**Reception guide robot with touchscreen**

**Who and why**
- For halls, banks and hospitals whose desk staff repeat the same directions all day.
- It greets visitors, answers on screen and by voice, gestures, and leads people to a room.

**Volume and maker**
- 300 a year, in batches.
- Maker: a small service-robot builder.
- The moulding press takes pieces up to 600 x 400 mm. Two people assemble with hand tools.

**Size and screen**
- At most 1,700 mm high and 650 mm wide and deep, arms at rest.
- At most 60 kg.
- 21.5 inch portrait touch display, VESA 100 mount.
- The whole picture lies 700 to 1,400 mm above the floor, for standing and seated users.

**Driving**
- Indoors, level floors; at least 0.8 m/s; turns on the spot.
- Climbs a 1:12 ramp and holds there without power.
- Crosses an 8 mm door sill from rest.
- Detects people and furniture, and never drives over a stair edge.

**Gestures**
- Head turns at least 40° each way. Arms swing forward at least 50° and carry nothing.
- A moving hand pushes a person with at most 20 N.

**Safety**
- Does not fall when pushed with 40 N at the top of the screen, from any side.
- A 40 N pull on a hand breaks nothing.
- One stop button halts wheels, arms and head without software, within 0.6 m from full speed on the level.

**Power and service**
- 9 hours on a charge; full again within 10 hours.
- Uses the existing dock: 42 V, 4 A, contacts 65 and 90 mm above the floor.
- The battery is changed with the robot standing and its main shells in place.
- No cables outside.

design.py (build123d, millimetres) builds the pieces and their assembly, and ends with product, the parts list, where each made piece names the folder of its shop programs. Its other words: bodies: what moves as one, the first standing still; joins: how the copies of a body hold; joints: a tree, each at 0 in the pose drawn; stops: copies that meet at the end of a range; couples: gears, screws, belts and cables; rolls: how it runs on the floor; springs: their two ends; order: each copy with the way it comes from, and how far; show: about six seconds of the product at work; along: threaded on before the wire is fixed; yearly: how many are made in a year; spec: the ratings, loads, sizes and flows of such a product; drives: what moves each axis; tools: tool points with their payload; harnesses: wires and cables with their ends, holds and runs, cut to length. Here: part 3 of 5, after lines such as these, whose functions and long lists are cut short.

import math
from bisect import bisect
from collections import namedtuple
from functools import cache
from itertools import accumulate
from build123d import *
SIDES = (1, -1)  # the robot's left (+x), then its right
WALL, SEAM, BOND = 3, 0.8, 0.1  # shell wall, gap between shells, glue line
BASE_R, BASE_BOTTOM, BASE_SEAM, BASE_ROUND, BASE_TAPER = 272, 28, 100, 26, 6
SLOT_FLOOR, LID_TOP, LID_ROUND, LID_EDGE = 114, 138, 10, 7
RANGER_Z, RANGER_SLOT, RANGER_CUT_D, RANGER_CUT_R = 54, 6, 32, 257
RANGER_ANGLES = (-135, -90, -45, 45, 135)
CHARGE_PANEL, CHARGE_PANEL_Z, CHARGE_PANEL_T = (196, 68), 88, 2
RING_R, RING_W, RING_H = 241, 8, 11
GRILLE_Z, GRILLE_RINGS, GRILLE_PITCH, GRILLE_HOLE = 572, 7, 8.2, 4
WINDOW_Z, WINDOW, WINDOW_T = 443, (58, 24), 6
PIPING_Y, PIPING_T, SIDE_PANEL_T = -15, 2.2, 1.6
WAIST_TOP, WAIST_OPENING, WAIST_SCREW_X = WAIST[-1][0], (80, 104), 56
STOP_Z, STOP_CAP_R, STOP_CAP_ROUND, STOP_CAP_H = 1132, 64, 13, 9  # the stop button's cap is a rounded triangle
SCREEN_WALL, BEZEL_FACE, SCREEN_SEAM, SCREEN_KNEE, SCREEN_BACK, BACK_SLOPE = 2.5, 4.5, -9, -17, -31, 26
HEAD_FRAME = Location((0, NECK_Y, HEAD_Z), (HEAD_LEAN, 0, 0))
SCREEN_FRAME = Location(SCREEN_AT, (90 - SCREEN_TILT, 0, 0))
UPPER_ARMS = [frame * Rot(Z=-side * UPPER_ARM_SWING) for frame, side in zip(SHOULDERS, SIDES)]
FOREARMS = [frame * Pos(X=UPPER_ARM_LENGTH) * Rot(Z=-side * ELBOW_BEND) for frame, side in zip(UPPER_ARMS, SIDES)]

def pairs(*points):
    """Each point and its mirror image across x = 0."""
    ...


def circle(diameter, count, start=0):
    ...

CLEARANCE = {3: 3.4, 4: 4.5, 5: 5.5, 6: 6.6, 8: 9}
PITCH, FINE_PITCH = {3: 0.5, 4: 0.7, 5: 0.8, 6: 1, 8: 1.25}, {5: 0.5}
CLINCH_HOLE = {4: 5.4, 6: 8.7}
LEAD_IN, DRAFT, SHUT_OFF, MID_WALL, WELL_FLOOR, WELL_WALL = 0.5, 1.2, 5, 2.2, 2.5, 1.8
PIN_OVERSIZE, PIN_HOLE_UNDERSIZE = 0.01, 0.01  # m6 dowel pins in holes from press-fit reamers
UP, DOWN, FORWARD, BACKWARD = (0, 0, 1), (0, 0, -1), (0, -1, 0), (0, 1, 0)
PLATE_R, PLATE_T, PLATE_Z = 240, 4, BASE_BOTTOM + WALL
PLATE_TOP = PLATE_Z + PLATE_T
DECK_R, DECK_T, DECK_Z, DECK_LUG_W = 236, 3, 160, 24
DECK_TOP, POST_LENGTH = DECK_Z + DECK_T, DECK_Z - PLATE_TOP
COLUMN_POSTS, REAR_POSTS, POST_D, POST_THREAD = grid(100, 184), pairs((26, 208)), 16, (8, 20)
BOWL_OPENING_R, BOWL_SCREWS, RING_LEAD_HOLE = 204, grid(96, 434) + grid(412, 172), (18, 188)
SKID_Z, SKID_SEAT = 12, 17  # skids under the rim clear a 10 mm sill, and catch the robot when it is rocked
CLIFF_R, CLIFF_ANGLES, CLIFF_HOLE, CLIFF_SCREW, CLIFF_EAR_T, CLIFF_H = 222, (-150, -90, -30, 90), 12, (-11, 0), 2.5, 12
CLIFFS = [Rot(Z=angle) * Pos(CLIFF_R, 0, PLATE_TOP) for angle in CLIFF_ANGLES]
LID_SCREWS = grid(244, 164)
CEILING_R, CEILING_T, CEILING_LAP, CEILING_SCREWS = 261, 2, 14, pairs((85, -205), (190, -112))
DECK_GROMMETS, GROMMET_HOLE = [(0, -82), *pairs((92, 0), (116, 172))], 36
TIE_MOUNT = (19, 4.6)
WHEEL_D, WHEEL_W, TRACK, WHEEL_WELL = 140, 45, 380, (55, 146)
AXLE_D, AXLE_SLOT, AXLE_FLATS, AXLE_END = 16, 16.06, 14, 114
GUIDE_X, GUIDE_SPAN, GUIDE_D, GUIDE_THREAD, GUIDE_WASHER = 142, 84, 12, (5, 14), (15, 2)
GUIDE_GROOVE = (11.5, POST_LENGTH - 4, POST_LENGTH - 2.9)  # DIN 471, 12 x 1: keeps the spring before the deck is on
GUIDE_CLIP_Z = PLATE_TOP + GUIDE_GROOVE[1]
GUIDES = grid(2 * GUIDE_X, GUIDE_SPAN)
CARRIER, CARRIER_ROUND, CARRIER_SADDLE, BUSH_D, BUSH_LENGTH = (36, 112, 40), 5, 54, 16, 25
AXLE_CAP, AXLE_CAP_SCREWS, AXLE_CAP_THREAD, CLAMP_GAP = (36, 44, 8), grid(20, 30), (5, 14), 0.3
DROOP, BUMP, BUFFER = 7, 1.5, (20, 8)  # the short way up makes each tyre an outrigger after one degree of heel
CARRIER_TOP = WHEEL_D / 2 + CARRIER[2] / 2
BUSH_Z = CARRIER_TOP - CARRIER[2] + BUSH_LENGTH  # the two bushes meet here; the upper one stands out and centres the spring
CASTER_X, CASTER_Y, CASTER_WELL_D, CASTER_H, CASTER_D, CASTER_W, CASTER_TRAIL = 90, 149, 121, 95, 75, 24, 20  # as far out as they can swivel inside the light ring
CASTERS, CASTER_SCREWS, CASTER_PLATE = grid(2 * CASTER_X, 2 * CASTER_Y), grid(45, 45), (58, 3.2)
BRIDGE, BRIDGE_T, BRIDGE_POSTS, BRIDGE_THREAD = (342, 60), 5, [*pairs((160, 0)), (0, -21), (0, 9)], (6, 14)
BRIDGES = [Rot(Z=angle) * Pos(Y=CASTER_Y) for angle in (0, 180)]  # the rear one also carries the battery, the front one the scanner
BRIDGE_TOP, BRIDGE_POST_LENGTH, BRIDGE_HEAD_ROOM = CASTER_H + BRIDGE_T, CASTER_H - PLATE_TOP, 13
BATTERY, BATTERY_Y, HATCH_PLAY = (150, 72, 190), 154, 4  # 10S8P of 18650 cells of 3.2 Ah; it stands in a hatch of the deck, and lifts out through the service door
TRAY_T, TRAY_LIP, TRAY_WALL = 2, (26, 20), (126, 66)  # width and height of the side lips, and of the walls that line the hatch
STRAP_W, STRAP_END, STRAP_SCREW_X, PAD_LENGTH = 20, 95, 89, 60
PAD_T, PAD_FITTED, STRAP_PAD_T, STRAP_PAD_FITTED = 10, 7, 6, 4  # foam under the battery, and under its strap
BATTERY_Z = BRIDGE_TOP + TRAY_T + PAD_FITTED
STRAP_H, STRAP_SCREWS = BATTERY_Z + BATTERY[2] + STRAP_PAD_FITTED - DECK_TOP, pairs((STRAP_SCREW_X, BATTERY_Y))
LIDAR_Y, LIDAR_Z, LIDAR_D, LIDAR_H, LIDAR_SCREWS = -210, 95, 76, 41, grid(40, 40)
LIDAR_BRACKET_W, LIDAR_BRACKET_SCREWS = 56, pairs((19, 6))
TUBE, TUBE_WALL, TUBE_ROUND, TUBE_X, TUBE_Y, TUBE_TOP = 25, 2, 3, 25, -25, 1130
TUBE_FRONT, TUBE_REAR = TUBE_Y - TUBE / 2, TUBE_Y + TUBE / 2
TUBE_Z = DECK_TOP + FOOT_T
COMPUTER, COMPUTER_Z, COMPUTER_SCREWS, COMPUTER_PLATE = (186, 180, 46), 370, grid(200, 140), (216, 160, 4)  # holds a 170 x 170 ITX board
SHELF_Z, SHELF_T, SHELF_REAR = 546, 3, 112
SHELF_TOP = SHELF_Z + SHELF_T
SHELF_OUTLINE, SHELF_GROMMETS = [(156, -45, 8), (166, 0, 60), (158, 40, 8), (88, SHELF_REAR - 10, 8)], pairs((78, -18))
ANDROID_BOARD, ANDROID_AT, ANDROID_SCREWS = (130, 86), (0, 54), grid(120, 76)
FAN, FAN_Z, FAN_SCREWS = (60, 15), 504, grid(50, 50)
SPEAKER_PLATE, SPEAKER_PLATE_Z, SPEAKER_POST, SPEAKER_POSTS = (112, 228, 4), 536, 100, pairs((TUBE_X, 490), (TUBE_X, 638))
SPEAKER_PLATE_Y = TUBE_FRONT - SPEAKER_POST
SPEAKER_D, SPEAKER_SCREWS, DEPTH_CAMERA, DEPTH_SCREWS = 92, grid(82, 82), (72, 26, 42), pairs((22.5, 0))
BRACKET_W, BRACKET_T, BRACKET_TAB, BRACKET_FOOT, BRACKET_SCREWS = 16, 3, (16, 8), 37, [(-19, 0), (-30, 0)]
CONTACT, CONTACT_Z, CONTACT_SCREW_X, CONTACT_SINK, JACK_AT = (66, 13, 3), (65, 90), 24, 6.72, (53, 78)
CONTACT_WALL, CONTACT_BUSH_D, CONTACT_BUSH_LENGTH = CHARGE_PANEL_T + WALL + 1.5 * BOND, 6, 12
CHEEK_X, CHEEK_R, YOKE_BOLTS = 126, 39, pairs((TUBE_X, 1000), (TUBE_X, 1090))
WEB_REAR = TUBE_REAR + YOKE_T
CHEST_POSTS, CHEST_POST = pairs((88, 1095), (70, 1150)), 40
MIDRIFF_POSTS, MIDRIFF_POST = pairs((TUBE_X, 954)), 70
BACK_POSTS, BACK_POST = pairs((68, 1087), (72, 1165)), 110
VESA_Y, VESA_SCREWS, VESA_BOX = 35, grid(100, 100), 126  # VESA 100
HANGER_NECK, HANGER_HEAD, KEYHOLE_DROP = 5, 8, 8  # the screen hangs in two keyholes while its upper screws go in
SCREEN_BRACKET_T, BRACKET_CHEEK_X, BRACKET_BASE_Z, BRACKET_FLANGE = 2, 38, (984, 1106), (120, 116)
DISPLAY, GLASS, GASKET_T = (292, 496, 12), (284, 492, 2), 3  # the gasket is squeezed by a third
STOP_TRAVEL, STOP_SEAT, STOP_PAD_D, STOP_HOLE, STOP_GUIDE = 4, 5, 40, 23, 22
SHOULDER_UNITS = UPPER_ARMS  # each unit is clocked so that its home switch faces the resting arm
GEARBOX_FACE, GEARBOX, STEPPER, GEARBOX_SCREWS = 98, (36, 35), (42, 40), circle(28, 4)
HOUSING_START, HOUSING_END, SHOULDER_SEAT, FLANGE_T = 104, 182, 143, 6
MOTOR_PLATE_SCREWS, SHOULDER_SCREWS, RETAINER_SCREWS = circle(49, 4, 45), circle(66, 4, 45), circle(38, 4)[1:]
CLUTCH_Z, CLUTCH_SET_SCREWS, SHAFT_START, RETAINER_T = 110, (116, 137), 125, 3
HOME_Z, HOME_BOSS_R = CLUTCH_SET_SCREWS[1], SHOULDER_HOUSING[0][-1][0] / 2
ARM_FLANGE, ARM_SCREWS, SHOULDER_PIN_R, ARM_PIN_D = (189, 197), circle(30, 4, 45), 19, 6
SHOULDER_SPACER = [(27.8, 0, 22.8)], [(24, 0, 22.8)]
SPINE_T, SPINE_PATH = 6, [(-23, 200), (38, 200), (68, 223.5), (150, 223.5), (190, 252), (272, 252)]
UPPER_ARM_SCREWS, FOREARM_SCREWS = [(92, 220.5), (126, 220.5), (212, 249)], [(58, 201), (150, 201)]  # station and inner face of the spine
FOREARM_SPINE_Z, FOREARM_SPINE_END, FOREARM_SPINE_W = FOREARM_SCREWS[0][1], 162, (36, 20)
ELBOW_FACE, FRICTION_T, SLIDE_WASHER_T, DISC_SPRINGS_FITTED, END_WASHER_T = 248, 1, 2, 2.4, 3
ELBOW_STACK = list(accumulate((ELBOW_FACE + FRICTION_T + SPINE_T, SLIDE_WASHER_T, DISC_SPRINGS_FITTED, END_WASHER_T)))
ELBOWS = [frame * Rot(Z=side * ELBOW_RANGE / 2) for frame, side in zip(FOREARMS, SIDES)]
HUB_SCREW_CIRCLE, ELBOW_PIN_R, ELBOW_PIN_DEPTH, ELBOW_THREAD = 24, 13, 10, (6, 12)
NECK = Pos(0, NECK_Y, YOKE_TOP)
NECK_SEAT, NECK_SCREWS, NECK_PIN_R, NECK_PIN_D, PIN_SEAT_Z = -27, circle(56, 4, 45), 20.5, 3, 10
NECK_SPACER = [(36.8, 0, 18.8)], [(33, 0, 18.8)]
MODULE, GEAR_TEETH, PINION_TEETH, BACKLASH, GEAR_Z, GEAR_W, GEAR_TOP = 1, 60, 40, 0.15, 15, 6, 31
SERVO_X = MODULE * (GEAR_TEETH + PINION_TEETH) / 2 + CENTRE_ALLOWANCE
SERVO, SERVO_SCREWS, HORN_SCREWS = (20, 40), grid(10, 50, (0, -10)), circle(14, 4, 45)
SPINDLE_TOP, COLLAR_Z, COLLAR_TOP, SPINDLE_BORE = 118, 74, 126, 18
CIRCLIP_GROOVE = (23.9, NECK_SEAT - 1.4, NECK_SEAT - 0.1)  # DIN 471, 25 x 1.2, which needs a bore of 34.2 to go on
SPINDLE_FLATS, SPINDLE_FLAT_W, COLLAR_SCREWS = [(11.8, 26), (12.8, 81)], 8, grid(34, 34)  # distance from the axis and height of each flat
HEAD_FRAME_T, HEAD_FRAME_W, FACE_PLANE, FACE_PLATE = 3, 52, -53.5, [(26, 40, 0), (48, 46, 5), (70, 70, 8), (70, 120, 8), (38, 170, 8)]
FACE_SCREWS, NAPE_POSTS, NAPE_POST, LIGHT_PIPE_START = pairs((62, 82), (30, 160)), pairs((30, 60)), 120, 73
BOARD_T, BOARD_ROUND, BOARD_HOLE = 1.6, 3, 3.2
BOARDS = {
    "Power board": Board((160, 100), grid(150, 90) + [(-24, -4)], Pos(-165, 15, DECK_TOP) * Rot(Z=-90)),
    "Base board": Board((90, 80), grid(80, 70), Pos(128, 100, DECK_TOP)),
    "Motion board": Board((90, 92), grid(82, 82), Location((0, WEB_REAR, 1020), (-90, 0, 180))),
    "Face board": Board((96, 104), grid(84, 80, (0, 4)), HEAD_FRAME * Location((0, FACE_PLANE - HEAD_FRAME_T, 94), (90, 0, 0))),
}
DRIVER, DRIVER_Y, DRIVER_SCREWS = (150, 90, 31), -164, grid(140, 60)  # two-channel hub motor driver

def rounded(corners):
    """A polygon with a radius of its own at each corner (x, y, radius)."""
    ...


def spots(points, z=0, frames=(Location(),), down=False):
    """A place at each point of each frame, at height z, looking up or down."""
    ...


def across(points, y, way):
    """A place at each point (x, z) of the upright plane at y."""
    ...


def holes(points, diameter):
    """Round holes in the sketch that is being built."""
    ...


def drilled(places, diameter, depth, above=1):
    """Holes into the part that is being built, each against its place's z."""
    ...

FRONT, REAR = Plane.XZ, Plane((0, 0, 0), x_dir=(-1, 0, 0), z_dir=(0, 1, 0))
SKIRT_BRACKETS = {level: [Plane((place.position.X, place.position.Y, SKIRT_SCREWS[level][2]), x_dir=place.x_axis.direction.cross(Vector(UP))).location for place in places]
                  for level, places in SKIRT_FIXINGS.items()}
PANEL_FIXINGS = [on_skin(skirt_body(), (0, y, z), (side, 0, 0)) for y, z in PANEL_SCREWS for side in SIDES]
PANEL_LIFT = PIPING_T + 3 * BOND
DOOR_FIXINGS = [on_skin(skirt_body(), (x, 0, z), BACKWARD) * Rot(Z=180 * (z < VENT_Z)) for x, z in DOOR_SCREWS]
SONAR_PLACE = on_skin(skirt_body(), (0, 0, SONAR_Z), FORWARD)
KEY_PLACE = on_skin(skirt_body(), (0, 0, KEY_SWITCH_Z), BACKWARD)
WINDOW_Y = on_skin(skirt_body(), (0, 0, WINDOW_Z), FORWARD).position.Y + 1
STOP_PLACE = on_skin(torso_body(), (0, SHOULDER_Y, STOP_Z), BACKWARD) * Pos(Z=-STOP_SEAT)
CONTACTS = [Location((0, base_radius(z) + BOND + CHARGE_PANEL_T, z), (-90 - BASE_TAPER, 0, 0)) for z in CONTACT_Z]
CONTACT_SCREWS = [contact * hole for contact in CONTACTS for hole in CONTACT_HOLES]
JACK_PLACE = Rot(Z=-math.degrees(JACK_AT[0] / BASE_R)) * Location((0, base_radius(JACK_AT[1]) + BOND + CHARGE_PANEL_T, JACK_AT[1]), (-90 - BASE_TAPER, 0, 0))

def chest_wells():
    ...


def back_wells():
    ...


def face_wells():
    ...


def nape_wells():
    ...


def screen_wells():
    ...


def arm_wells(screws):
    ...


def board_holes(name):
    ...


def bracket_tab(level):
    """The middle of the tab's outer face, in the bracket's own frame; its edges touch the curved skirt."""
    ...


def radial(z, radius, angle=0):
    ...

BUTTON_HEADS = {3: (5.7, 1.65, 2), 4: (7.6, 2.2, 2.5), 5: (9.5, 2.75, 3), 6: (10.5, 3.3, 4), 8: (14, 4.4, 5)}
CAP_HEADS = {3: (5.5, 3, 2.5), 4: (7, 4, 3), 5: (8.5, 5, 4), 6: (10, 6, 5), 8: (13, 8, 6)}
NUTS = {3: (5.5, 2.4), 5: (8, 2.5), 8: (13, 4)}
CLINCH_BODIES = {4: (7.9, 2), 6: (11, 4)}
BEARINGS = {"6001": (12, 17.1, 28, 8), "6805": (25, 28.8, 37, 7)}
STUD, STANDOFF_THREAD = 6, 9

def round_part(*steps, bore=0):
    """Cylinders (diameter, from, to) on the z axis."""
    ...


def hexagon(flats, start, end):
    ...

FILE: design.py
@cache
def standard(name):
    """A screw or nut by its catalogue name."""
    kind, size = name.split()
    d, *length = map(float, size.lstrip("M").split("x"))
    if kind == "CLINCH":
        return round_part((CLINCH_HOLE[d], -0.9, 0), (CLINCH_BODIES[d][0], 0, CLINCH_BODIES[d][1]), bore=d)
    if kind in ("ISO4032", "ISO4035"):
        flats, height = NUTS[d]
        return hexagon(flats, 0, height) - round_part((d, 0, height))
    if kind == "ISO4026":
        return round_part((d, -length[0], 0)) - hexagon(d / 2, -2, 0)
    if kind == "ISO10642":
        head, height, key = [(d / 2, -0.62 * d), (1.12 * d, 0), (0, 0)], 0, 2
    elif kind == "ISO4762":
        across_head, height, key = CAP_HEADS[d]
        head = [(d / 2, 0), (across_head / 2, 0), (across_head / 2, 0.9 * height), (0.45 * across_head, height), (0, height)]
    else:
        across_head, height, key = BUTTON_HEADS[d] if kind == "ISO7380" else (1.9 * d, 0.83 * d, 2)
        head = [(d / 2, 0), (across_head / 2, 0), (across_head / 2, 0.2 * height), (0.42 * across_head, 0.6 * height), (0.26 * across_head, height), (0, height)]
    with BuildPart() as screw:
        with BuildSketch(Plane.XZ):
            Polygon((0, -length[0]), (0.38 * d, -length[0]), (d / 2, 0.12 * d - length[0]), *head, align=None)
        revolve(axis=Axis.Z)
        add(hexagon(key, height - 0.35 * d, height), mode=Mode.SUBTRACT)
    return screw.part


def bearing_ring(size, outer):
    bore, between, outside, width = BEARINGS[size]
    return round_part((outside, 0, width), bore=between + 0.1) if outer else round_part((between, 0, width), bore=bore)


def standoff(thread, length, stud=True):
    """A hexagon spacer with a tapped top, and a stud or a second thread below."""
    with BuildPart() as spacer:
        add(hexagon({3: 5.5, 4: 7}[thread], 0, length))
        if stud:
            add(round_part((thread, -STUD, 0)))
        drilled([Pos(Z=length)] + [Rot(X=180)] * (not stud), thread, STANDOFF_THREAD)
    return spacer.part


def circlip(groove, width, lug, thickness):
    """DIN 471, as it sits in its groove."""
    with BuildPart() as clip:
        with BuildSketch():
            with Locations((groove / 2, 0)):
                Rectangle(3 * lug, 2 * lug + 2)
            Circle(groove / 2 + lug, mode=Mode.INTERSECT)
            Circle(groove / 2 + width)
            holes([(0, 0)], groove)
            holes([((groove + lug) / 2 - 0.4, side * (lug / 2 + 1)) for side in SIDES], lug / 2)
            with Locations((groove / 2, 0)):
                Rectangle(3 * lug, 2, mode=Mode.SUBTRACT)
        extrude(amount=thickness)
    return clip.part


# ---------------------------------------------------------------- bought units

SOCKET_SIZES = {"USB-A": (13, 5.6, 12), "USB-C": (9, 3.4, 7), "HDMI": (15, 5.6, 9), "RJ45": (11.8, 6.8, 13), "XT60": (14, 6.6, 8), "Micro-Fit 2x6": (19.5, 7.4, 6),
                "JST VH 2": (8.4, 9, 7),
                "JST XH 2": (7.8, 6, 5), "JST XH 3": (10.3, 6, 5), "JST PH 4": (10.2, 4.9, 4.5), "JST PH 3": (8.2, 4.9, 4.5), "JST GH 4": (6.6, 4.6, 3)}
LEFT, RIGHT = (1, 0, 0), (-1, 0, 0)
ANDROID_TOP = 16

# Sockets and leads of each unit: kind, mouth, way out, row of pins
SOCKETS = {
    "Battery": {"lead": ("lead", (-50, -22, BATTERY[2]), UP, LEFT)},
    "Hub stator": {"lead": ("lead", (AXLE_END + 5 - TRACK / 2, 0, AXLE_FLATS / 2), UP, BACKWARD)},
    "Wheel driver": {"left": ("Micro-Fit 2x6", (45, 22, DRIVER[2]), UP, LEFT), "right": ("Micro-Fit 2x6", (-45, 22, DRIVER[2]), UP, LEFT),
                     "supply": ("XT60", (-45, -8, DRIVER[2]), UP, BACKWARD), "enable": ("JST XH 2", (-55, -32, DRIVER[2]), UP, BACKWARD),
                     "bus": ("JST XH 3", (18, 0, DRIVER[2]), UP, LEFT)},
    "Lidar": {"lead": ("lead", (0, LIDAR_D / 2, 12), BACKWARD, LEFT)},
    "Navigation computer": {"supply": ("JST VH 2", (-30, COMPUTER[2], -65), BACKWARD, LEFT), "bus": ("JST XH 3", (70, COMPUTER[2], -65), BACKWARD, LEFT),
                            "lidar": ("USB-A", (0, 20, -COMPUTER[1] / 2), DOWN, LEFT), "camera": ("USB-A", (COMPUTER[0] / 2, 22, 30), LEFT, UP),
                            "network": ("RJ45", (78, 14, COMPUTER[1] / 2), UP, LEFT)},
    "ARM computer": {"supply": ("JST VH 2", (-52, -5, ANDROID_TOP), UP, LEFT), "network": ("RJ45", (50, 15, ANDROID_TOP), UP, LEFT),
                     "fan": ("JST XH 2", (30, 28, ANDROID_TOP), UP, LEFT),
                     "speaker": ("JST XH 2", (-48, -26, ANDROID_TOP), UP, LEFT), "picture": ("HDMI", (0, -26, ANDROID_TOP), UP, LEFT),
                     "touch": ("USB-A", (0, -6, ANDROID_TOP), UP, LEFT), "backlight": ("JST VH 2", (-22, -26, ANDROID_TOP), UP, LEFT)},
    "Display": {"picture": ("HDMI", (0, VESA_Y, SCREEN_BACK), DOWN, LEFT), "touch": ("USB-C", (22, VESA_Y, SCREEN_BACK), DOWN, LEFT),
                "backlight": ("JST VH 2", (-22, VESA_Y, SCREEN_BACK), DOWN, LEFT), "camera": ("JST GH 4", (30, VESA_Y + VESA_BOX / 2, -19), BACKWARD, LEFT)},
    "Camera bar": {"lead": ("lead", (30, 0, -4), DOWN, LEFT)},
    "Depth camera": {"usb": ("USB-C", (DEPTH_CAMERA[0] / 2, 0, 14), LEFT, BACKWARD)},
    "Speaker": {"lead": ("lead", (-20, 10, -48), DOWN, LEFT)},
    "Fan": {"lead": ("lead", (FAN[0] / 2, -20, 8), LEFT, UP)},
    "Shoulder stepper": {"coils": ("JST PH 4", (STEPPER[0] / 2, 0, 34), LEFT, BACKWARD)},
    "Home switch": {"lead": ("lead", (0, 0, 11), UP, LEFT)},
    "Neck servo": {"bus": ("JST PH 3", (0, SERVO[1] / 4, -20), BACKWARD, LEFT)},
    "Infrared ranger": {"plug": ("JST PH 3", (-4, 0, 7), UP, BACKWARD)},
    "Cliff sensor": {"plug": ("JST PH 3", (0, 0, CLIFF_H), UP, BACKWARD)},
    "Dock receiver": {"plug": ("JST PH 3", (0, -7, -5), FORWARD, LEFT)},
    "Light ring": {"lead": ("lead", (0, RING_R - RING_W, -5), FORWARD, LEFT)},
    "Sonar": {"plug": ("JST PH 4", (0, 0, -22), DOWN, LEFT)},
    "Key switch": {"tags": ("spade 2.8", (0, 0, -24), DOWN, LEFT)},
    "Stop button": {"tags": ("spade 2.8", (0, 0, -28), DOWN, LEFT)},
    "Charge socket": {"tags": ("solder", (0, 0, -13), DOWN, LEFT)},
    "Ear lamp": {"legs": ("solder", (0, 0, -4), DOWN, LEFT)},
}


def sockets(unit):
    for kind, mouth, out, row in SOCKETS[unit].values():
        if kind in SOCKET_SIZES:
            width, height, depth = SOCKET_SIZES[kind]
            with Locations(Plane(mouth, x_dir=row, z_dir=out)):
                Box(width, height, 2 * depth, mode=Mode.SUBTRACT)


def block(width, length, start, end, radius=2, centre=(0, 0)):
    with BuildPart() as part:
        with BuildSketch(Plane.XY.offset(start)):
            with Locations(centre):
                RectangleRounded(width, length, radius)
        extrude(amount=end - start)
    return part.part


ALONG_X = Rot(Y=90)


def make_hub_stator():
    with BuildPart() as stator:
        add(ALONG_X * round_part((AXLE_D, AXLE_END - TRACK / 2, 18), (96, -13, 13)))
        with Locations(*[(-58, 0, side * (AXLE_FLATS / 2 + 2)) for side in SIDES]):
            Box(60, AXLE_D, 4, mode=Mode.SUBTRACT)
    return stator.part


def make_hub_rotor():
    with BuildPart() as rotor:
        add(ALONG_X * round_part((112, -20, 20), (46, -WHEEL_W / 2, WHEEL_W / 2)))
        add(ALONG_X * round_part((97, -14, 14), (AXLE_D + 0.06, -WHEEL_W, 18.1)), mode=Mode.SUBTRACT)
    return rotor.part


def make_tyre():
    with BuildPart() as tyre:
        add(ALONG_X * round_part((WHEEL_D, -WHEEL_W / 2, WHEEL_W / 2), bore=112))
        fillet(tyre.edges().filter_by(GeomType.CIRCLE).group_by(SortBy.RADIUS)[-1], 9)
    return tyre.part


def make_caster_plate():
    size, thickness = CASTER_PLATE
    with BuildPart() as plate:
        add([block(size, size, CASTER_H - thickness, CASTER_H, 5), Pos(Z=CASTER_H) * round_part((48, -8, 0), (10, -14, -8), (18, -14, -12.1))])
        drilled(spots(CASTER_SCREWS, CASTER_H), CLEARANCE[5], thickness)
    return plate.part


CASTER_AXLE = Pos(0, CASTER_TRAIL, CASTER_D / 2) * ALONG_X


def make_caster_fork():
    crown, half = CASTER_H - 12, CASTER_W / 2 + 4
    with BuildPart() as fork:
        cheek = [(-16, crown + 1, 0), (CASTER_TRAIL - 5, CASTER_D / 2 - 10, 6), (CASTER_TRAIL + 13, CASTER_D / 2 - 7, 6), (16, crown + 1, 0)]
        extrude(Plane.YZ * rounded(cheek), half, both=True)
        with Locations((0, 0, crown / 2)):
            Box(CASTER_W + 3, 2 * CASTER_D, crown, mode=Mode.SUBTRACT)
        add([round_part((48, crown, crown + 3.95)), CASTER_AXLE * round_part((8, -half - 1, half + 1))])
        drilled([Pos(Z=crown + 4)], 10.08, 5)
    return fork.part


def make_caster_wheel():
    with BuildPart() as wheel:
        add(round_part((CASTER_D, -CASTER_W / 2, CASTER_W / 2), (22, -CASTER_W / 2 - 1.4, CASTER_W / 2 + 1.4), bore=8.08))
        fillet(wheel.edges().filter_by(GeomType.CIRCLE).group_by(SortBy.RADIUS)[-1], 6)
    return wheel.part


def make_battery():
    with BuildPart() as pack:
        add(block(*BATTERY[:2], 0, BATTERY[2], 6))
        fillet(pack.faces().filter_by(Axis.Z).edges(), 3)
    return pack.part


def make_lidar():
    with BuildPart() as lidar:
        add(round_part((LIDAR_D, 0, LIDAR_H)))
        fillet(lidar.edges().sort_by(Axis.Z)[-1], 4)
        drilled(spots(LIDAR_SCREWS, down=True), 3, 7)
    return lidar.part


def make_infrared_ranger():
    with BuildPart() as ranger:
        add([block(14, 30, -5, 7, centre=(-3, 0)), block(10, 23, BOND - RANGER_SLOT / 2, RANGER_SLOT / 2 - 0.5, 1, (4.5, 0))])
        sockets("Infrared ranger")
    return ranger.part


def make_cliff_sensor():
    with BuildPart() as sensor:
        add([block(14, 18, 0, CLIFF_H), block(12, 9, 0, CLIFF_EAR_T, centre=(CLIFF_SCREW[0] + 1, 0))])
        drilled(spots([CLIFF_SCREW], CLIFF_EAR_T), CLEARANCE[3], CLIFF_EAR_T)
        drilled(spots([(0, side * 2.5) for side in SIDES], down=True), 4, 1)
        sockets("Cliff sensor")
    return sensor.part


def make_dock_receiver():
    with BuildPart() as receiver:
        add(block(130, 14, -12, 0))
        sockets("Dock receiver")
    return receiver.part


def make_sonar():
    with BuildPart() as sonar:
        add(round_part((16, -22, 0), (22, 0, 2)))
        drilled([Pos(Z=2)], 10, 1)
        sockets("Sonar")
    return sonar.part


def make_tie_mount():
    size, height = TIE_MOUNT
    with BuildPart() as pad:
        add([block(size, size, 0, 1.6), block(5, 9, 0, height, 1)])
        with Locations((0, 0, 2.5)):
            Box(size, 5, 1.8, mode=Mode.SUBTRACT)
    return pad.part


def make_wheel_driver():
    with BuildPart() as driver:
        add([block(*DRIVER[:2], 0, 3), block(DRIVER[0] - 22, DRIVER[1], 0, DRIVER[2])])
        drilled(spots(DRIVER_SCREWS, 3), 3.6, 3)
        sockets("Wheel driver")
    return driver.part


def make_navigation_computer():
    width, height, depth = COMPUTER
    with BuildPart() as computer:
        add([REAR * block(COMPUTER_PLATE[0], COMPUTER_PLATE[1], 0, 3), REAR * block(width - 2, height, 0, depth, 4), REAR * block(width, 110, 0, depth)])
        with Locations(*[(x, depth, 20) for x in range(-60, 61, 10)]):
            Box(6, 20, 140, mode=Mode.SUBTRACT)  # cooling fins
        drilled(across(COMPUTER_SCREWS, 3, BACKWARD), CLEARANCE[4], 3)
        sockets("Navigation computer")
    return computer.part


def make_arm_computer():
    width, length = ANDROID_BOARD
    with BuildPart() as computer:
        add([block(width, length, 0, BOARD_T), block(40, 30, 0, 12, 1, (-15, 22))])
        for kind, (x, y, z), *_ in SOCKETS["ARM computer"].values():
            add(block(SOCKET_SIZES[kind][0] + 2, SOCKET_SIZES[kind][1] + 2, 0, z, 0.5, (x, y)))
        drilled(spots(ANDROID_SCREWS, BOARD_T), CLEARANCE[3], BOARD_T)
        sockets("ARM computer")
    return computer.part


def make_fan():
    with BuildPart() as fan:
        add(block(FAN[0], FAN[0], 0, FAN[1], 4))
        drilled([Pos(Z=FAN[1])], FAN[0] - 3, FAN[1])
        add(round_part((26, 0, FAN[1])))
        with Locations((0, 0, 1)):
            for angle in (0, 90):
                Box(FAN[0] - 1, 3, 2, rotation=(0, 0, angle))
        drilled(spots(FAN_SCREWS, FAN[1]), 3.6, FAN[1])
    return fan.part


def make_speaker():
    with BuildPart() as speaker:
        add([block(98, 98, 0, 3, 8), round_part((SPEAKER_D, -48, 0))])
        add(Solid.make_cone(12, SPEAKER_D / 2 - 4, 16, Plane.XY.offset(-13)), mode=Mode.SUBTRACT)
        drilled(spots(SPEAKER_SCREWS, 3), CLEARANCE[4], 3)
    return speaker.part


def make_depth_camera():
    with BuildPart() as camera:
        add(block(*DEPTH_CAMERA[:2], 0, DEPTH_CAMERA[2], 6))
        drilled(spots(pairs((13, 0)), DEPTH_CAMERA[2]), 12, 1)
        drilled(spots(DEPTH_SCREWS, down=True), 3, 7)
        sockets("Depth camera")
    return camera.part


def make_display():
    with BuildPart() as display:
        add([block(*DISPLAY[:2], -GLASS[2] - DISPLAY[2], -GLASS[2]), block(VESA_BOX, VESA_BOX, SCREEN_BACK, -GLASS[2] - 1, 4, (0, VESA_Y))])
        drilled(spots(VESA_SCREWS, SCREEN_BACK, [Pos(Y=VESA_Y)], down=True), 4, 10)
        sockets("Display")
    return display.part


def make_shoulder_stepper():
    back = GEARBOX_FACE - GEARBOX[1]
    with BuildPart() as stepper:
        add([block(STEPPER[0], STEPPER[0], back - STEPPER[1], back, 7), round_part((GEARBOX[0], back, GEARBOX_FACE), (22, GEARBOX_FACE, GEARBOX_FACE + 2))])
        drilled([Pos(Z=GEARBOX_FACE + 2)], 8.05, 16.05)
        drilled(spots(GEARBOX_SCREWS, GEARBOX_FACE, [Rot(Z=45)]), 3, 6)
        sockets("Shoulder stepper")
    return stepper.part


def make_gearbox_shaft():
    with BuildPart() as shaft:
        add(round_part((8, GEARBOX_FACE - 14, GEARBOX_FACE + 24)))
        with Locations((4, 0, GEARBOX_FACE + 24)):
            Box(1, 8, 30, mode=Mode.SUBTRACT)
    return shaft.part


def make_slip_clutch():
    with BuildPart() as clutch:
        add(round_part((26, CLUTCH_Z, SHOULDER_SEAT - 3.4), (16, CLUTCH_Z, SHOULDER_SEAT), bore=8.02))
        drilled([Pos(Z=SHOULDER_SEAT)], 12.01, SHOULDER_SEAT - SHAFT_START + 1)
        drilled([radial(z, 13) for z in CLUTCH_SET_SCREWS], 4, 10)
    return clutch.part


def make_neck_servo():
    width, length = SERVO
    with BuildPart() as servo:
        add([block(width, length, -26, 10, 1, (0, -length / 4)), block(width, length + 18, 0, 2.5, 2, (0, -length / 4))])
        drilled(spots(SERVO_SCREWS, 2.5), 3.8, 2.5)
        drilled([Pos(Z=10)], 6.05, 8.05)
        sockets("Neck servo")
    return servo.part


def make_servo_horn():
    with BuildPart() as horn:
        add(round_part((6, 2, GEAR_Z), (20, 10.2, GEAR_Z)))
        drilled(spots(HORN_SCREWS, GEAR_Z), 3, 5)
    return horn.part


STOP_CAP_Z = STOP_SEAT + STOP_TRAVEL + 1


def make_stop_button():
    with BuildPart() as button:
        add(round_part((22, -28, 0), (30, 0, 4)))
        add(round_part((16.1, -STOP_GUIDE, 5), (18.1, -STOP_GUIDE - STOP_TRAVEL, 2 - STOP_GUIDE)), mode=Mode.SUBTRACT)
    return button.part


def make_guide_bush():
    return round_part((BUSH_D + 0.04, 0, BUSH_LENGTH), bore=GUIDE_D + 0.1)  # the bore is sized with a mandrel after pressing


def make_rebound_buffer():
    return round_part((BUFFER[0], 0, BUFFER[1]), bore=GUIDE_D + 1)


def make_battery_pad():
    return block(PAD_LENGTH, STRAP_W, 0, PAD_T)


def make_strap_pad():
    return block(PAD_LENGTH, STRAP_W, 0, STRAP_PAD_T)


def make_light_ring():
    return round_part((2 * RING_R, -RING_H, 0), bore=2 * (RING_R - RING_W))


def make_charge_socket():
    return round_part((6.5, -13, -8), (8, -8, 0), (10, 0, 2)) - round_part((5.6, -7, 2))


def make_grommet():
    return round_part((GROMMET_HOLE + 4, -2, 0), (GROMMET_HOLE, 0, DECK_T), (GROMMET_HOLE + 4, DECK_T, DECK_T + 2), bore=GROMMET_HOLE - 6)


def make_key_switch():
    return round_part((16, -24, 0), (19, 0, 2)) - block(1.6, 7, -4, 2, 0.5)


def make_panel_nut():
    return round_part((21, 0, 3), bore=16)


def make_rivet_nut():
    return round_part((6, -8, 0), (9, 0, PANEL_LIFT - BOND), bore=3)


def make_home_switch():
    return round_part((5, -14, 11))


def make_shoulder_bearing_outer():
    return bearing_ring("6001", True)


def make_shoulder_bearing_inner():
    return bearing_ring("6001", False)


def make_neck_bearing_outer():
    return bearing_ring("6805", True)


def make_neck_bearing_inner():
    return bearing_ring("6805", False)


def make_shoulder_stop_pin():
    return round_part((ARM_PIN_D + PIN_OVERSIZE, 0, 14))


def make_elbow_stop_pin():
    return round_part((ARM_PIN_D + PIN_OVERSIZE, 0, 16))


def make_neck_stop_pin():
    return round_part((NECK_PIN_D + PIN_OVERSIZE, 0, 12))


def make_elbow_slide_washer():
    return round_part((20, 0, SLIDE_WASHER_T), bore=10.5)


def make_elbow_disc_springs():
    return round_part((20, 0, DISC_SPRINGS_FITTED), bore=10.2)


def make_elbow_end_washer():
    return round_part((17, 0, END_WASHER_T), bore=6.4)


def make_neck_circlip():
    return circlip(CIRCLIP_GROOVE[0], 3, 4.4, 1.2)


def make_guide_circlip():
    return circlip(GUIDE_GROOVE[0], 1.8, 3.3, 1)


def make_guide_washer():
    return round_part((GUIDE_WASHER[0], 0, GUIDE_WASHER[1]), bore=5.3)


def make_display_hanger():
    neck = SCREEN_BRACKET_T + BOND
    return round_part((4, -STUD, 0), (HANGER_NECK, 0, neck), (HANGER_HEAD, neck, neck + 2.5)) - hexagon(2.5, neck + 0.5, neck + 2.5)


def make_ear_lamp():
    return round_part((3.8, 0, 1), (3, 1, 4.4), (2, 4.4, 5.1)) + block(3, 0.5, -4, 0, 0.1)


def make_touch_glass():
    return block(*GLASS[:2], -GLASS[2], 0)


def make_camera_bar():
    return block(120, 5.4, -4, 0, 1)


def make_stop_plunger():
    return round_part((18, -STOP_GUIDE, 2 - STOP_GUIDE), (16, 2 - STOP_GUIDE, STOP_CAP_Z + STOP_CAP_H - 2))


def make_stop_button_nut():
    return round_part((28, 0, 4), bore=22)


# ---------------------------------------------------------------- where each copy stands

HERE = Location()
WHEEL_SIDES = [HERE, Rot(Z=180)]
CARRIERS = spots([(GUIDE_X, 0)], WHEEL_D / 2, WHEEL_SIDES, down=True)
WHEELS = [side * Pos(TRACK / 2, 0, WHEEL_D / 2) for side in WHEEL_SIDES]
GUIDE_ENDS = spots(GUIDES, PLATE_Z, down=True) + spots(GUIDES, DECK_TOP)
BATTERY_PADS = pairs((BATTERY[0] / 4 + 2, BATTERY_Y))
LIDAR = Pos(0, LIDAR_Y, LIDAR_Z)
COMPUTER_Y = TUBE_REAR + COMPUTER_PLATE[2]
ANDROID = Pos(*ANDROID_AT, SHELF_TOP)
FAN_PLACE = Location((0, SHELF_REAR, FAN_Z), (-90, 0, 0))
SPEAKER_FACE = Location((0, SPEAKER_PLATE_Y - SPEAKER_PLATE[2], 0), (90, 0, 0))
BRACKET_TABS = [place * bracket_tab(level) for level, places in SKIRT_BRACKETS.items() for place in places]
PINION = NECK * Pos(X=SERVO_X) * Rot(Z=180 / PINION_TEETH)
CONTACT_BUSHES = spots([(0, 0)], -CONTACT[2], CONTACT_SCREWS, down=True)
BOARD_STANDOFF = 12
FEET = {**{name: board_holes(name) for name in BOARDS}, "ARM computer": spots(ANDROID_SCREWS, 0, [ANDROID])}
BOARD_FEET = [place for places in FEET.values() for place in places]
FOOT_NUMBERS = {name: range(last - len(FEET[name]) + 1, last + 1) for name, last in zip(FEET, accumulate(map(len, FEET.values())))}
CEILING_POST = DECK_Z - LID_TOP - CEILING_T
SHOULDER_BEARINGS = [frame * Pos(Z=z) for z in (SHOULDER_SEAT, SHOULDER_SEAT + 8 + SHOULDER_SPACER[0][0][2]) for frame in SHOULDER_UNITS]
NECK_BEARINGS = [NECK * Pos(Z=z) for z in (NECK_SEAT, NECK_SEAT + 7 + NECK_SPACER[0][0][2])]
TIE_MOUNTS = {
    **{name: ("Deck-1", Pos(x, y, DECK_TOP) * Rot(Z=angle)) for name, x, y,
       angle in (("bus rear", 168, 0, 0), ("bus front", 118, -100, -35), ("ring", 152, 157, 60), ("power", -88, -58, -70), ("drive", -118, -112, 15), ("data", 84, 38, -65))},
    **{name: ("Column foot-1", Pos(x, y, TUBE_Z) * Rot(Z=angle)) for name, x, y, angle in (("base supply", 10, 80, 90), ("navigation", -48, 38, -70), ("lidar", 0, -48, 0))},
    **{name: (f"Column tube-{k + 1}", Plane((side * (TUBE_X + TUBE / 2), TUBE_Y, 355), x_dir=BACKWARD, z_dir=(side, 0, 0)).location) for k,
       (name, side) in enumerate(zip(("data riser", "power riser"), SIDES))},
    **{name: ("Yoke-1", Location((x, WEB_REAR, z), (-90, 0, 180))) for name, x, z in (("face", 0, 1105), ("servo", 22, 1125))},
}


def lifted(places, z, down=False):
    return spots([(0, 0)], z, places, down)


WHITE, SILVER, GREY, BLACK, DARK = "#f2f2f0 paint", "#c4c6ca paint", "#85878c paint", "black plastic", "dark grey paint"
STEEL, PIN_STEEL, ALUMINIUM, SHEET_ALUMINIUM = "mild steel S235", "bearing steel 100Cr6", "aluminium 6061-T6", "aluminium 5052-H32"

# Made pieces: material, finish, places
MADE = {
    "Base plate": (STEEL, "zinc steel", [Pos(Z=PLATE_Z)]),
    "Deck": (STEEL, "zinc steel", [Pos(Z=DECK_Z)]),
    "Deck post": (ALUMINIUM, "aluminium", spots(COLUMN_POSTS + REAR_POSTS, PLATE_TOP)),
    "Wheel guide": ("hardened shaft steel", "chrome", spots(GUIDES, PLATE_TOP)),
    "Wheel carrier": (ALUMINIUM, "aluminium", CARRIERS),
    "Axle cap": (ALUMINIUM, "aluminium", lifted(CARRIERS, AXLE_FLATS / 2)),
    "Wheel spring": ("spring steel", "blackened steel", spots(GUIDES, CARRIER_TOP)),
    "Spring guide": ("acetal (POM)", "white plastic", spots(GUIDES, CARRIER_TOP)),
    "Caster bridge": (STEEL, "zinc steel", lifted(BRIDGES, CASTER_H)),
    "Battery tray": (STEEL, "zinc steel", [Pos(0, BATTERY_Y, BRIDGE_TOP)]),
    "Battery strap": (STEEL, "zinc steel", [Pos(0, BATTERY_Y, DECK_TOP)]),
    "Lidar bracket": (STEEL, "zinc steel", lifted(BRIDGES[1:], LIDAR_Z - DECK_T)),
    "Lower skirt bracket": (STEEL, "zinc steel", SKIRT_BRACKETS["Lower"]),
    "Upper skirt bracket": (STEEL, "zinc steel", SKIRT_BRACKETS["Upper"]),
    "Column foot": (STEEL, DARK, [Pos(Z=DECK_TOP)]),
    "Column tube": (STEEL, DARK, spots(pairs((TUBE_X, TUBE_Y)), TUBE_Z)),
    "Computer plate": (STEEL, DARK, [Location((0, TUBE_REAR, COMPUTER_Z), (-90, 0, 0))]),
    "Shelf": (STEEL, DARK, [Pos(Z=SHELF_Z)]),
    "Waist ear": (STEEL, DARK, [Pos(0, TUBE_Y, WAIST_TOP - WALL - PLATE_T) * side * Pos(X=WAIST_SCREW_X) for side in WHEEL_SIDES]),
    "Speaker plate": (STEEL, "zinc steel", [SPEAKER_FACE * Pos(0, SPEAKER_PLATE_Z, -SPEAKER_PLATE[2])]),
    "Bolt sleeve": (STEEL, "zinc steel", across(YOKE_BOLTS, TUBE_FRONT + TUBE_WALL, BACKWARD)),
    "Yoke": (STEEL, "zinc steel", [HERE]),
    "Left screen bracket": (STEEL, "zinc steel", [HERE]),
    "Right screen bracket": (STEEL, "zinc steel", [HERE]),
    "Shoulder housing": (ALUMINIUM, "aluminium", SHOULDER_UNITS),
    "Motor plate": (ALUMINIUM, "aluminium", SHOULDER_UNITS),
    "Shoulder spacer": (ALUMINIUM, "aluminium", lifted(SHOULDER_UNITS, SHOULDER_SEAT + 8)),
    "Shoulder retainer": (STEEL, "zinc steel", lifted(SHOULDER_UNITS[:1], HOUSING_END) + lifted(SHOULDER_UNITS[1:], HOUSING_END + RETAINER_T, down=True)),
    "Shoulder shaft": ("steel C45", "blackened steel", UPPER_ARMS),
    "Upper arm spine": (SHEET_ALUMINIUM, "aluminium", UPPER_ARMS),
    "Forearm spine": (SHEET_ALUMINIUM, "aluminium", lifted(FOREARMS, FOREARM_SPINE_Z)),
    "Elbow hub": (ALUMINIUM, "aluminium", ELBOWS),
    "Friction washer": ("cork", "cork", lifted(ELBOWS, ELBOW_FACE)),
    "Neck housing": (ALUMINIUM, "aluminium", [NECK]),
    "Neck spacer": (ALUMINIUM, "aluminium", lifted([NECK], NECK_SEAT + 7)),
    "Neck retainer": (STEEL, "zinc steel", lifted([NECK], FLANGE_T)),
    "Neck spindle": (ALUMINIUM, "aluminium", [NECK]),
    "Neck gear": (ALUMINIUM, "aluminium", [NECK]),
    "Neck pinion": ("brass C360", "brass", lifted([PINION], GEAR_Z)),
    "Neck collar": (ALUMINIUM, "aluminium", [NECK]),
    "Head frame": (STEEL, "zinc steel", [HEAD_FRAME]),
    "Base bowl": ("ABS", WHITE, [HERE]),
    "Base lid": ("ABS", WHITE, [HERE]),
    "Charge panel": ("ABS", WHITE, [HERE]),
    "Charging strip": ("brass C260", "nickel", CONTACTS),
    "Slot ceiling": ("ABS", BLACK, [Pos(Z=LID_TOP)]),
    "Skirt front": ("ABS", WHITE, [HERE]),
    "Skirt rear": ("ABS", WHITE, [HERE]),
    "Service door": ("ABS", WHITE, [HERE]),
    "Door tab": ("ABS", "white plastic", lifted(DOOR_FIXINGS, -WALL - 1.5 * BOND)),
    "Sensor window": ("acrylic", BLACK, [Location((0, WINDOW_Y, WINDOW_Z), (-90, 0, 0))]),
    "Left piping": ("ABS", BLACK, [HERE]),
    "Right piping": ("ABS", BLACK, [HERE]),
    "Left side panel": ("ABS", WHITE, [HERE]),
    "Right side panel": ("ABS", WHITE, [HERE]),
    "Waist": ("ABS", WHITE, [HERE]),
    "Torso front": ("ABS", WHITE, [HERE]),
    "Torso rear": ("ABS", WHITE, [HERE]),
    "Back panel": ("ABS", SILVER, [HERE]),
    "Stop cap": ("ABS", WHITE, lifted([STOP_PLACE], STOP_CAP_Z)),
    "Head front": ("ABS", WHITE, [HEAD_FRAME]),
    "Head rear": ("ABS", WHITE, [HEAD_FRAME]),
    "Visor": ("PC", "#0c0a0c clear", [HEAD_FRAME]),
    "Left eye light pipe": ("resin", "#e8323c plastic", [HEAD_FRAME]),
    "Right eye light pipe": ("resin", "#e8323c plastic", [HEAD_FRAME]),
    "Mouth light pipe": ("resin", "#e8323c plastic", [HEAD_FRAME]),
    "Left ear lens": ("resin", "#3550e8 plastic", [HEAD_FRAME]),
    "Right ear lens": ("resin", "#3550e8 plastic", [HEAD_FRAME]),
    "Screen bezel": ("ABS", WHITE, [SCREEN_FRAME]),
    "Screen back": ("ABS", WHITE, [SCREEN_FRAME]),
    "Screen gasket": ("foam", "black foam", lifted([SCREEN_FRAME], BEZEL_FACE - SCREEN_WALL - GASKET_T)),
    "Upper arm inner": ("ABS", WHITE, UPPER_ARMS),
    "Upper arm outer": ("ABS", WHITE, UPPER_ARMS),
    "Upper arm cover": ("ABS", GREY, UPPER_ARMS),
    "Forearm inner": ("ABS", WHITE, FOREARMS),
    "Forearm outer": ("ABS", WHITE, FOREARMS),
    "Forearm cover": ("ABS", GREY, FOREARMS),
    "Left seam strip": ("ABS", "white plastic", [HERE]),
    "Right seam strip": ("ABS", "white plastic", [HERE]),
    "Bridge post": (ALUMINIUM, "aluminium", spots(BRIDGE_POSTS, PLATE_TOP, BRIDGES)),
    "Skid": ("acetal (POM)", BLACK, spots(BOWL_SCREWS)),
    "Contact bush": ("brass C360", "brass", CONTACT_BUSHES),
    "Face mask": ("ABS", "#0c0a0c plastic", [HEAD_FRAME]),
    **{name: ("FR4", "green plastic", lifted([board.place], BOARD_STANDOFF)) for name, board in BOARDS.items()},
}

# Standard screws and nuts: catalogue name, places. Machine screws are locked by a nylon patch, since liquid thread lock cracks ABS.
FASTENERS = {
    "Caster screw": ("ISO7380 M5x8", spots(CASTER_SCREWS, CASTER_H - CASTER_PLATE[1], spots(CASTERS), down=True)),
    "Bridge screw": ("ISO7380 M6x16", spots(BRIDGE_POSTS, PLATE_Z, BRIDGES, down=True) + spots(BRIDGE_POSTS[:2], BRIDGE_TOP, BRIDGES[:1]) + spots(BRIDGE_POSTS, BRIDGE_TOP, BRIDGES[1:])),
    "Strap screw": ("ISO7380 M4x8", spots(STRAP_SCREWS, DECK_TOP + TRAY_T)),
    "Tray screw": ("ISO7380 M6x16", spots(BRIDGE_POSTS[2:], BRIDGE_TOP + TRAY_T, BRIDGES[:1])),
    "Guide screw": ("ISO7380 M5x12", lifted(GUIDE_ENDS, GUIDE_WASHER[1])),
    "Cliff sensor screw": ("ISO7380 M3x6", spots([CLIFF_SCREW], CLIFF_EAR_T, CLIFFS)),
    "Axle cap screw": ("ISO4762 M5x20", spots(AXLE_CAP_SCREWS, AXLE_FLATS / 2 + AXLE_CAP[2], CARRIERS)),
    "Post screw": ("ISO7380 M8x20", spots(COLUMN_POSTS + REAR_POSTS, PLATE_Z, down=True) + spots(REAR_POSTS, DECK_TOP)),
    "Column screw": ("ISO4762 M8x25", spots(COLUMN_POSTS, TUBE_Z)),
    "Lidar screw": ("ISO7380 M3x8", spots(LIDAR_SCREWS, -DECK_T, [LIDAR], down=True)),
    "Lidar bracket screw": ("ISO7380 M4x8", spots(LIDAR_BRACKET_SCREWS, LIDAR_Z - DECK_T, BRIDGES[1:], down=True)),
    "Bowl screw": ("ISO7380 M4x20", spots(BOWL_SCREWS, SKID_SEAT, down=True)),
    "Lid screw": ("ISO7380 M4x8", spots(LID_SCREWS, LID_TOP)),
    "Ceiling screw": ("ISO7380 M3x8", spots(CEILING_SCREWS, LID_TOP, down=True)),
    "Contact screw": ("ISO10642 M3x8", CONTACT_SCREWS),
    "Terminal screw": ("ISO7380 M3x6", lifted(CONTACT_BUSHES[::2], CONTACT_BUSH_LENGTH)),
    "Charge socket nut": ("ISO4035 M8x1", lifted([JACK_PLACE], -CHARGE_PANEL_T - BOND, down=True)),
    "Driver screw": ("ISO7380 M3x8", spots(DRIVER_SCREWS, DECK_TOP + 3, [Pos(Y=DRIVER_Y)])),
    "Board screw": ("ISO7380 M3x8", lifted(BOARD_FEET, BOARD_STANDOFF + BOARD_T)),
    "Computer screw": ("ISO7380 M4x8", across([(x, z + COMPUTER_Z) for x, z in COMPUTER_SCREWS], COMPUTER_Y + 3, BACKWARD)),
    "Fan screw": ("ISO7380 M3x20", spots(FAN_SCREWS, FAN[1], [FAN_PLACE])),
    "Speaker post screw": ("ISO7380 M4x8", across(SPEAKER_POSTS, TUBE_FRONT + TUBE_WALL, BACKWARD)),
    "Midriff post screw": ("ISO7380 M4x8", across(MIDRIFF_POSTS, TUBE_FRONT + TUBE_WALL, BACKWARD)),
    "Speaker plate screw": ("ISO7380 M4x8", spots(SPEAKER_POSTS, 0, [SPEAKER_FACE])),
    "Speaker screw": ("ISO7380 M4x8", spots(SPEAKER_SCREWS, 3, [SPEAKER_FACE * Pos(Y=GRILLE_Z)])),
    "Depth camera screw": ("ISO7380 M3x8", spots(DEPTH_SCREWS, -SPEAKER_PLATE[2], [SPEAKER_FACE * Pos(Y=WINDOW_Z)], down=True)),
    "Skirt bracket screw": ("ISO7380 M3x8", spots(BRACKET_SCREWS, BRACKET_T, SKIRT_BRACKETS["Lower"] + SKIRT_BRACKETS["Upper"])),
    "Skirt clinch nut": ("CLINCH M4", lifted(BRACKET_TABS, -BRACKET_T, down=True)),
    "Skirt screw": ("ISO7380 M4x10", lifted(BRACKET_TABS, WALL + 0.3)),
    "Side panel screw": ("ISO7380 M3x8", lifted(PANEL_FIXINGS, PANEL_LIFT + SIDE_PANEL_T)),
    "Door screw": ("TAPPING 2.9x9.5", DOOR_FIXINGS),

    "Waist screw": ("ISO7380 M4x8", spots(pairs((WAIST_SCREW_X, TUBE_Y)), WAIST_TOP)),
    "Yoke bolt": ("ISO4762 M6x35", across(YOKE_BOLTS, WEB_REAR, BACKWARD)),
    "Yoke clinch nut": ("CLINCH M6", across(YOKE_BOLTS, TUBE_FRONT - SCREEN_BRACKET_T, FORWARD)),
    "Gearbox screw": ("ISO4762 M3x12", spots(GEARBOX_SCREWS, HOUSING_START + 2, SHOULDER_UNITS)),
    "Motor plate screw": ("ISO4762 M3x12", spots(MOTOR_PLATE_SCREWS, GEARBOX_FACE, SHOULDER_UNITS, down=True)),
    # The set screw on the arm's side stands 2 out of the clutch, as the home switch's flag: a slip shows at rest, and homing clears it
    "Clutch set screw": ("ISO4026 M4x10", [arm * radial(z, flat_r + 10) for z, flat_r in zip(CLUTCH_SET_SCREWS, (3.5, 5)) for arm in UPPER_ARMS]),
    "Home switch nut": ("ISO4035 M5x0.5", [frame * radial(HOME_Z, HOME_BOSS_R) * Rot(Z=90) for frame in SHOULDER_UNITS]),
    "Retainer screw": ("ISO7380 M3x8", spots(RETAINER_SCREWS, HOUSING_END + RETAINER_T, SHOULDER_UNITS)),
    "Shoulder screw": ("ISO7380 M4x12", spots(SHOULDER_SCREWS, CHEEK_X + FLANGE_T, SHOULDER_UNITS)),
    "Arm flange screw": ("ISO7380 M4x12", spots(ARM_SCREWS, ARM_FLANGE[1] + SPINE_T, UPPER_ARMS)),
    "Upper arm screw": ("TAPPING 3.5x19", [arm * well * Pos(Z=WELL_FLOOR) for arm in UPPER_ARMS for well in arm_wells(UPPER_ARM_SCREWS)]),
    "Forearm screw": ("TAPPING 3.5x19", [arm * well * Pos(Z=WELL_FLOOR) for arm in FOREARMS for well in arm_wells(FOREARM_SCREWS)]),
    "Elbow hub screw": ("ISO7380 M3x12", spots(circle(HUB_SCREW_CIRCLE, 4, 45), FOREARM_SPINE_Z, FOREARMS, down=True)),
    "Elbow screw": ("ISO7380 M6x12", lifted(ELBOWS, ELBOW_STACK[3])),
    "Neck screw": ("ISO7380 M4x14", spots(NECK_SCREWS, FLANGE_T + RETAINER_T, [NECK])),
    "Gear set screw": ("ISO4026 M5x8", [NECK * radial(SPINDLE_FLATS[0][1], SPINDLE_FLATS[0][0] + 8, 90)]),
    "Collar set screw": ("ISO4026 M5x20", [NECK * radial(SPINDLE_FLATS[1][1], SPINDLE_FLATS[1][0] + 20, 90)]),
    "Servo screw": ("ISO7380 M3x8", spots(SERVO_SCREWS, 2.5, [NECK * Pos(X=SERVO_X)])),
    "Pinion screw": ("ISO7380 M3x10", spots(HORN_SCREWS, GEAR_Z + GEAR_W, [PINION])),
    "Head frame screw": ("ISO7380 M4x10", spots(COLLAR_SCREWS, COLLAR_TOP + HEAD_FRAME_T, [NECK])),
    "Face screw": ("ISO7380 M3x6", lifted([HEAD_FRAME * well for well in face_wells()], WELL_FLOOR)),
    "Nape screw": ("ISO7380 M4x8", [HEAD_FRAME * place for place in across(NAPE_POSTS, FACE_PLANE - HEAD_FRAME_T, FORWARD) + lifted(nape_wells(), WELL_FLOOR)]),
    "Chest screw": ("ISO7380 M4x8", lifted(chest_wells(), WELL_FLOOR)),
    "Back screw": ("ISO7380 M4x8", lifted(back_wells(), WELL_FLOOR)),
    "Screen screw": ("TAPPING 2.9x9.5", lifted([SCREEN_FRAME * well for well in screen_wells()], WELL_FLOOR)),
    "Display screw": ("ISO7380 M4x8", spots(VESA_SCREWS[:2], SCREEN_BACK - SCREEN_BRACKET_T, [SCREEN_FRAME * Pos(Y=VESA_Y)], down=True)),
}

# Hexagon standoffs: thread, length, whether they have a stud, places
STANDOFFS = {
    "Lid standoff": (4, LID_TOP - WALL - PLATE_TOP, True, spots(LID_SCREWS, PLATE_TOP)),
    "Ceiling standoff": (3, CEILING_POST, True, spots(CEILING_SCREWS, DECK_Z, down=True)),
    "Board standoff": (3, BOARD_STANDOFF, True, BOARD_FEET),
    "Speaker standoff": (4, SPEAKER_POST, False, across(SPEAKER_POSTS, TUBE_FRONT, FORWARD)),
    "Chest standoff": (4, CHEST_POST, True, across(CHEST_POSTS, TUBE_REAR, FORWARD)),
    "Midriff standoff": (4, MIDRIFF_POST, False, across(MIDRIFF_POSTS, TUBE_FRONT, FORWARD)),
    "Back standoff": (4, BACK_POST, True, across(BACK_POSTS, WEB_REAR, BACKWARD)),
    "Nape standoff": (4, NAPE_POST, False, [HEAD_FRAME * place for place in across(NAPE_POSTS, FACE_PLANE, BACKWARD)]),
}


def threads(places, size, depth, male=False, pitch=None):
    return [{"male": male, "d": size, "pitch": pitch or PITCH[size], "from": place.position, "to": (place * Pos(Z=-depth)).position} for place in places]


def unit(name, finish, grams, places, **more):
    return {"bought": name, "finish": finish, "grams": grams, **more}, places


HUB_MOTOR = "hub motor wheel 5.5 inch, brushless 36 V 150 W, 4 N m, with Hall sensors, encoder and spring-applied brake 2 N m"
CASTER = "swivel castor 75 mm, 20 mm offset, polyurethane tread, 60 kg"
GEARED_STEPPER = "stepper motor NEMA 17, 1.2 A, with planetary gearbox 20:1, 4 N m"
BUS_SERVO = "bus servo 12 V, 3 N m stall, metal gears, absolute encoder"
MONITOR = "open-frame touch display 21.5 inch, 1920 x 1080, 12 V 18 W, VESA 100"
STOP_SWITCH = "emergency stop button 22 mm with a long plunger guide for palm caps, latching, normally closed, 3 A"

# Bought units: what they are, places
UNITS = {
    "Hub stator": unit(HUB_MOTOR, "steel", 1500, WHEELS),
    "Hub rotor": unit(HUB_MOTOR, "aluminium", 950, WHEELS),
    "Tyre": unit(HUB_MOTOR, "black rubber", 280, WHEELS, material="rubber"),
    "Caster plate": unit(CASTER, "zinc steel", 130, spots(CASTERS)),
    "Caster fork": unit(CASTER, "zinc steel", 120, spots(CASTERS)),
    "Caster wheel": unit(CASTER, "dark grey plastic", 110, [place * CASTER_AXLE for place in spots(CASTERS)]),
    "Guide bush": unit("sintered bronze bush 12 x 16 x 25, ISO 2795", "bronze", 15, spots(GUIDES, BUSH_Z) + spots(GUIDES, BUSH_Z, down=True), material="sintered bronze"),
    "Guide circlip": unit("circlip DIN 471 12 x 1", "blackened steel", 0.5, spots(GUIDES, GUIDE_CLIP_Z)),
    "Guide washer": unit("thick washer DIN 7349 5.3 x 15 x 2", "zinc steel", 2.4, GUIDE_ENDS),
    "Rebound buffer": unit("self-adhesive rubber buffer ring 13 x 20 x 8", "black rubber", 2, spots(GUIDES, PLATE_TOP), material="rubber"),
    "Battery": unit("lithium-ion battery pack 37 V 25.6 Ah, with protection board and thermistor", "#1f6fd0 plastic", 4700, [Pos(0, BATTERY_Y, BATTERY_Z)]),
    "Battery pad": unit("self-adhesive foam tape 20 x 10", "black foam", 1, spots(BATTERY_PADS, BRIDGE_TOP + TRAY_T), material="foam"),
    "Strap pad": unit("self-adhesive foam tape 20 x 6", "black foam", 1, spots(BATTERY_PADS, DECK_TOP + STRAP_H - STRAP_PAD_T), material="foam"),
    "Lidar": unit("lidar scanner 905 nm, 20 m, USB 5 V 2 W", BLACK, 190, [LIDAR], threads=threads(spots(LIDAR_SCREWS, down=True), 3, 7)),
    "Infrared ranger": unit("infrared time-of-flight sensor 5 V, 1 to 130 cm", BLACK, 5, [Rot(Z=angle) * Pos(RANGER_CUT_R, 0, RANGER_Z) for angle in RANGER_ANGLES]),
    "Cliff sensor": unit("infrared cliff sensor 5 V, trips beyond 60 mm", BLACK, 4, CLIFFS),
    "Dock receiver": unit("infrared docking receiver 5 V", BLACK, 20, [Pos(0, 247, LID_TOP - WALL)]),
    "Light ring": unit("blue LED strip in silicone 8 x 11, 12 V 5 W, 1.5 m", "#18a8ff plastic", 130, [Pos(Z=BASE_BOTTOM) * Rot(Z=-math.degrees(RING_LEAD_HOLE[0] / RING_R))]),
    "Charge socket": ({"bought": "JACK 5.5x2.1", "finish": BLACK}, [JACK_PLACE]),
    "Grommet": unit("rubber grommet 30 x 36 for 3 mm sheet", "black rubber", 4, spots(DECK_GROMMETS, DECK_Z) + spots(SHELF_GROMMETS, SHELF_Z), material="rubber"),
    "Tie mount": unit("self-adhesive cable tie mount 19 x 19", "white plastic", 1, [place for _, place in TIE_MOUNTS.values()], material="nylon"),
    "Wheel driver": unit("two-channel hub motor driver 24 to 48 V, 15 A, RS-485, with enable input and two brake outputs", BLACK, 430, [Pos(0, DRIVER_Y, DECK_TOP)]),
    "Navigation computer": unit("fanless ITX computer 12 V 18 W", "dark grey paint", 1500, [Pos(0, COMPUTER_Y, COMPUTER_Z)]),
    "ARM computer": unit("ARM single-board computer 12 V 8 W, 4 GB, with amplifier, Wi-Fi and aerials", "green plastic", 130, lifted([ANDROID], BOARD_STANDOFF)),
    "Fan": unit("fan 60 x 15, 12 V 1 W", BLACK, 35, [FAN_PLACE]),
    "Speaker": unit("boxed speaker 4 inch, 8 ohm 10 W", BLACK, 380, [SPEAKER_FACE * Pos(Y=GRILLE_Z)]),
    "Depth camera": unit("depth camera, USB 5 V 2 W", BLACK, 80, [SPEAKER_FACE * Pos(Y=WINDOW_Z)], threads=threads(spots(DEPTH_SCREWS, down=True), 3, 7)),
    "Sonar": unit("ultrasonic sensor M16, 5 V", "#6b665e paint", 12, [SONAR_PLACE], threads=threads([HERE], 16, 22, True, 1)),
    "Key switch": unit("key switch 16 mm, 48 V 5 A", "stainless steel", 20, [KEY_PLACE], threads=threads([HERE], 16, 24, True, 1)),
    "Panel nut": unit("ring nut M16x1", "nickel", 3, lifted([SONAR_PLACE], -WALL - 0.42, True) + lifted([KEY_PLACE], -WALL - 0.28, True),
                      threads=threads([Pos(Z=3)], 16, 3, pitch=1)),
    "Rivet nut": unit("rivet nut M3 with spacer head", "aluminium", 1, PANEL_FIXINGS, threads=threads([Pos(Z=2.4)], 3, 10.4)),
    "Shoulder stepper": unit(GEARED_STEPPER, "blackened steel", 535, [frame * Rot(Z=45 * side) for frame, side in zip(SHOULDER_UNITS, SIDES)],
                             threads=threads(spots(GEARBOX_SCREWS, GEARBOX_FACE, [Rot(Z=45)]), 3, 6)),
    "Gearbox shaft": unit(GEARED_STEPPER, "steel", 15, UPPER_ARMS),
    "Slip clutch": unit("torque-limiting coupling 8 x 12, slips at 3 N m", "aluminium", 60, UPPER_ARMS,
                        threads=threads([radial(CLUTCH_SET_SCREWS[0], 13)], 4, 9.5) + threads([radial(CLUTCH_SET_SCREWS[1], 13)], 4, 8)),
    "Home switch": unit("inductive home switch M5x0.5, senses 1.5 mm, 12 V NPN", "stainless steel", 3, [frame * radial(HOME_Z, 29.7) for frame in SHOULDER_UNITS],
                        threads=threads([Pos(Z=11)], 5, 25, True, FINE_PITCH[5])),
    "Shoulder bearing outer": ({"bought": "BEARING 6001"}, SHOULDER_BEARINGS),
    "Shoulder bearing inner": ({"bought": "BEARING 6001"}, SHOULDER_BEARINGS),
    "Shoulder stop pin": unit("hardened dowel pin ISO 8734 6 m6 x 14", "steel", 3, spots([(SHOULDER_PIN_R, 0)], HOUSING_END + 0.5, UPPER_ARMS), material=PIN_STEEL),
    "Elbow stop pin": unit("hardened dowel pin ISO 8734 6 m6 x 16", "steel", 4, spots([(ELBOW_PIN_R, 0)], ELBOW_FACE - ELBOW_PIN_DEPTH, ELBOWS), material=PIN_STEEL),
    "Elbow slide washer": ({"bought": "NYLON M10"}, lifted(ELBOWS, ELBOW_STACK[0])),
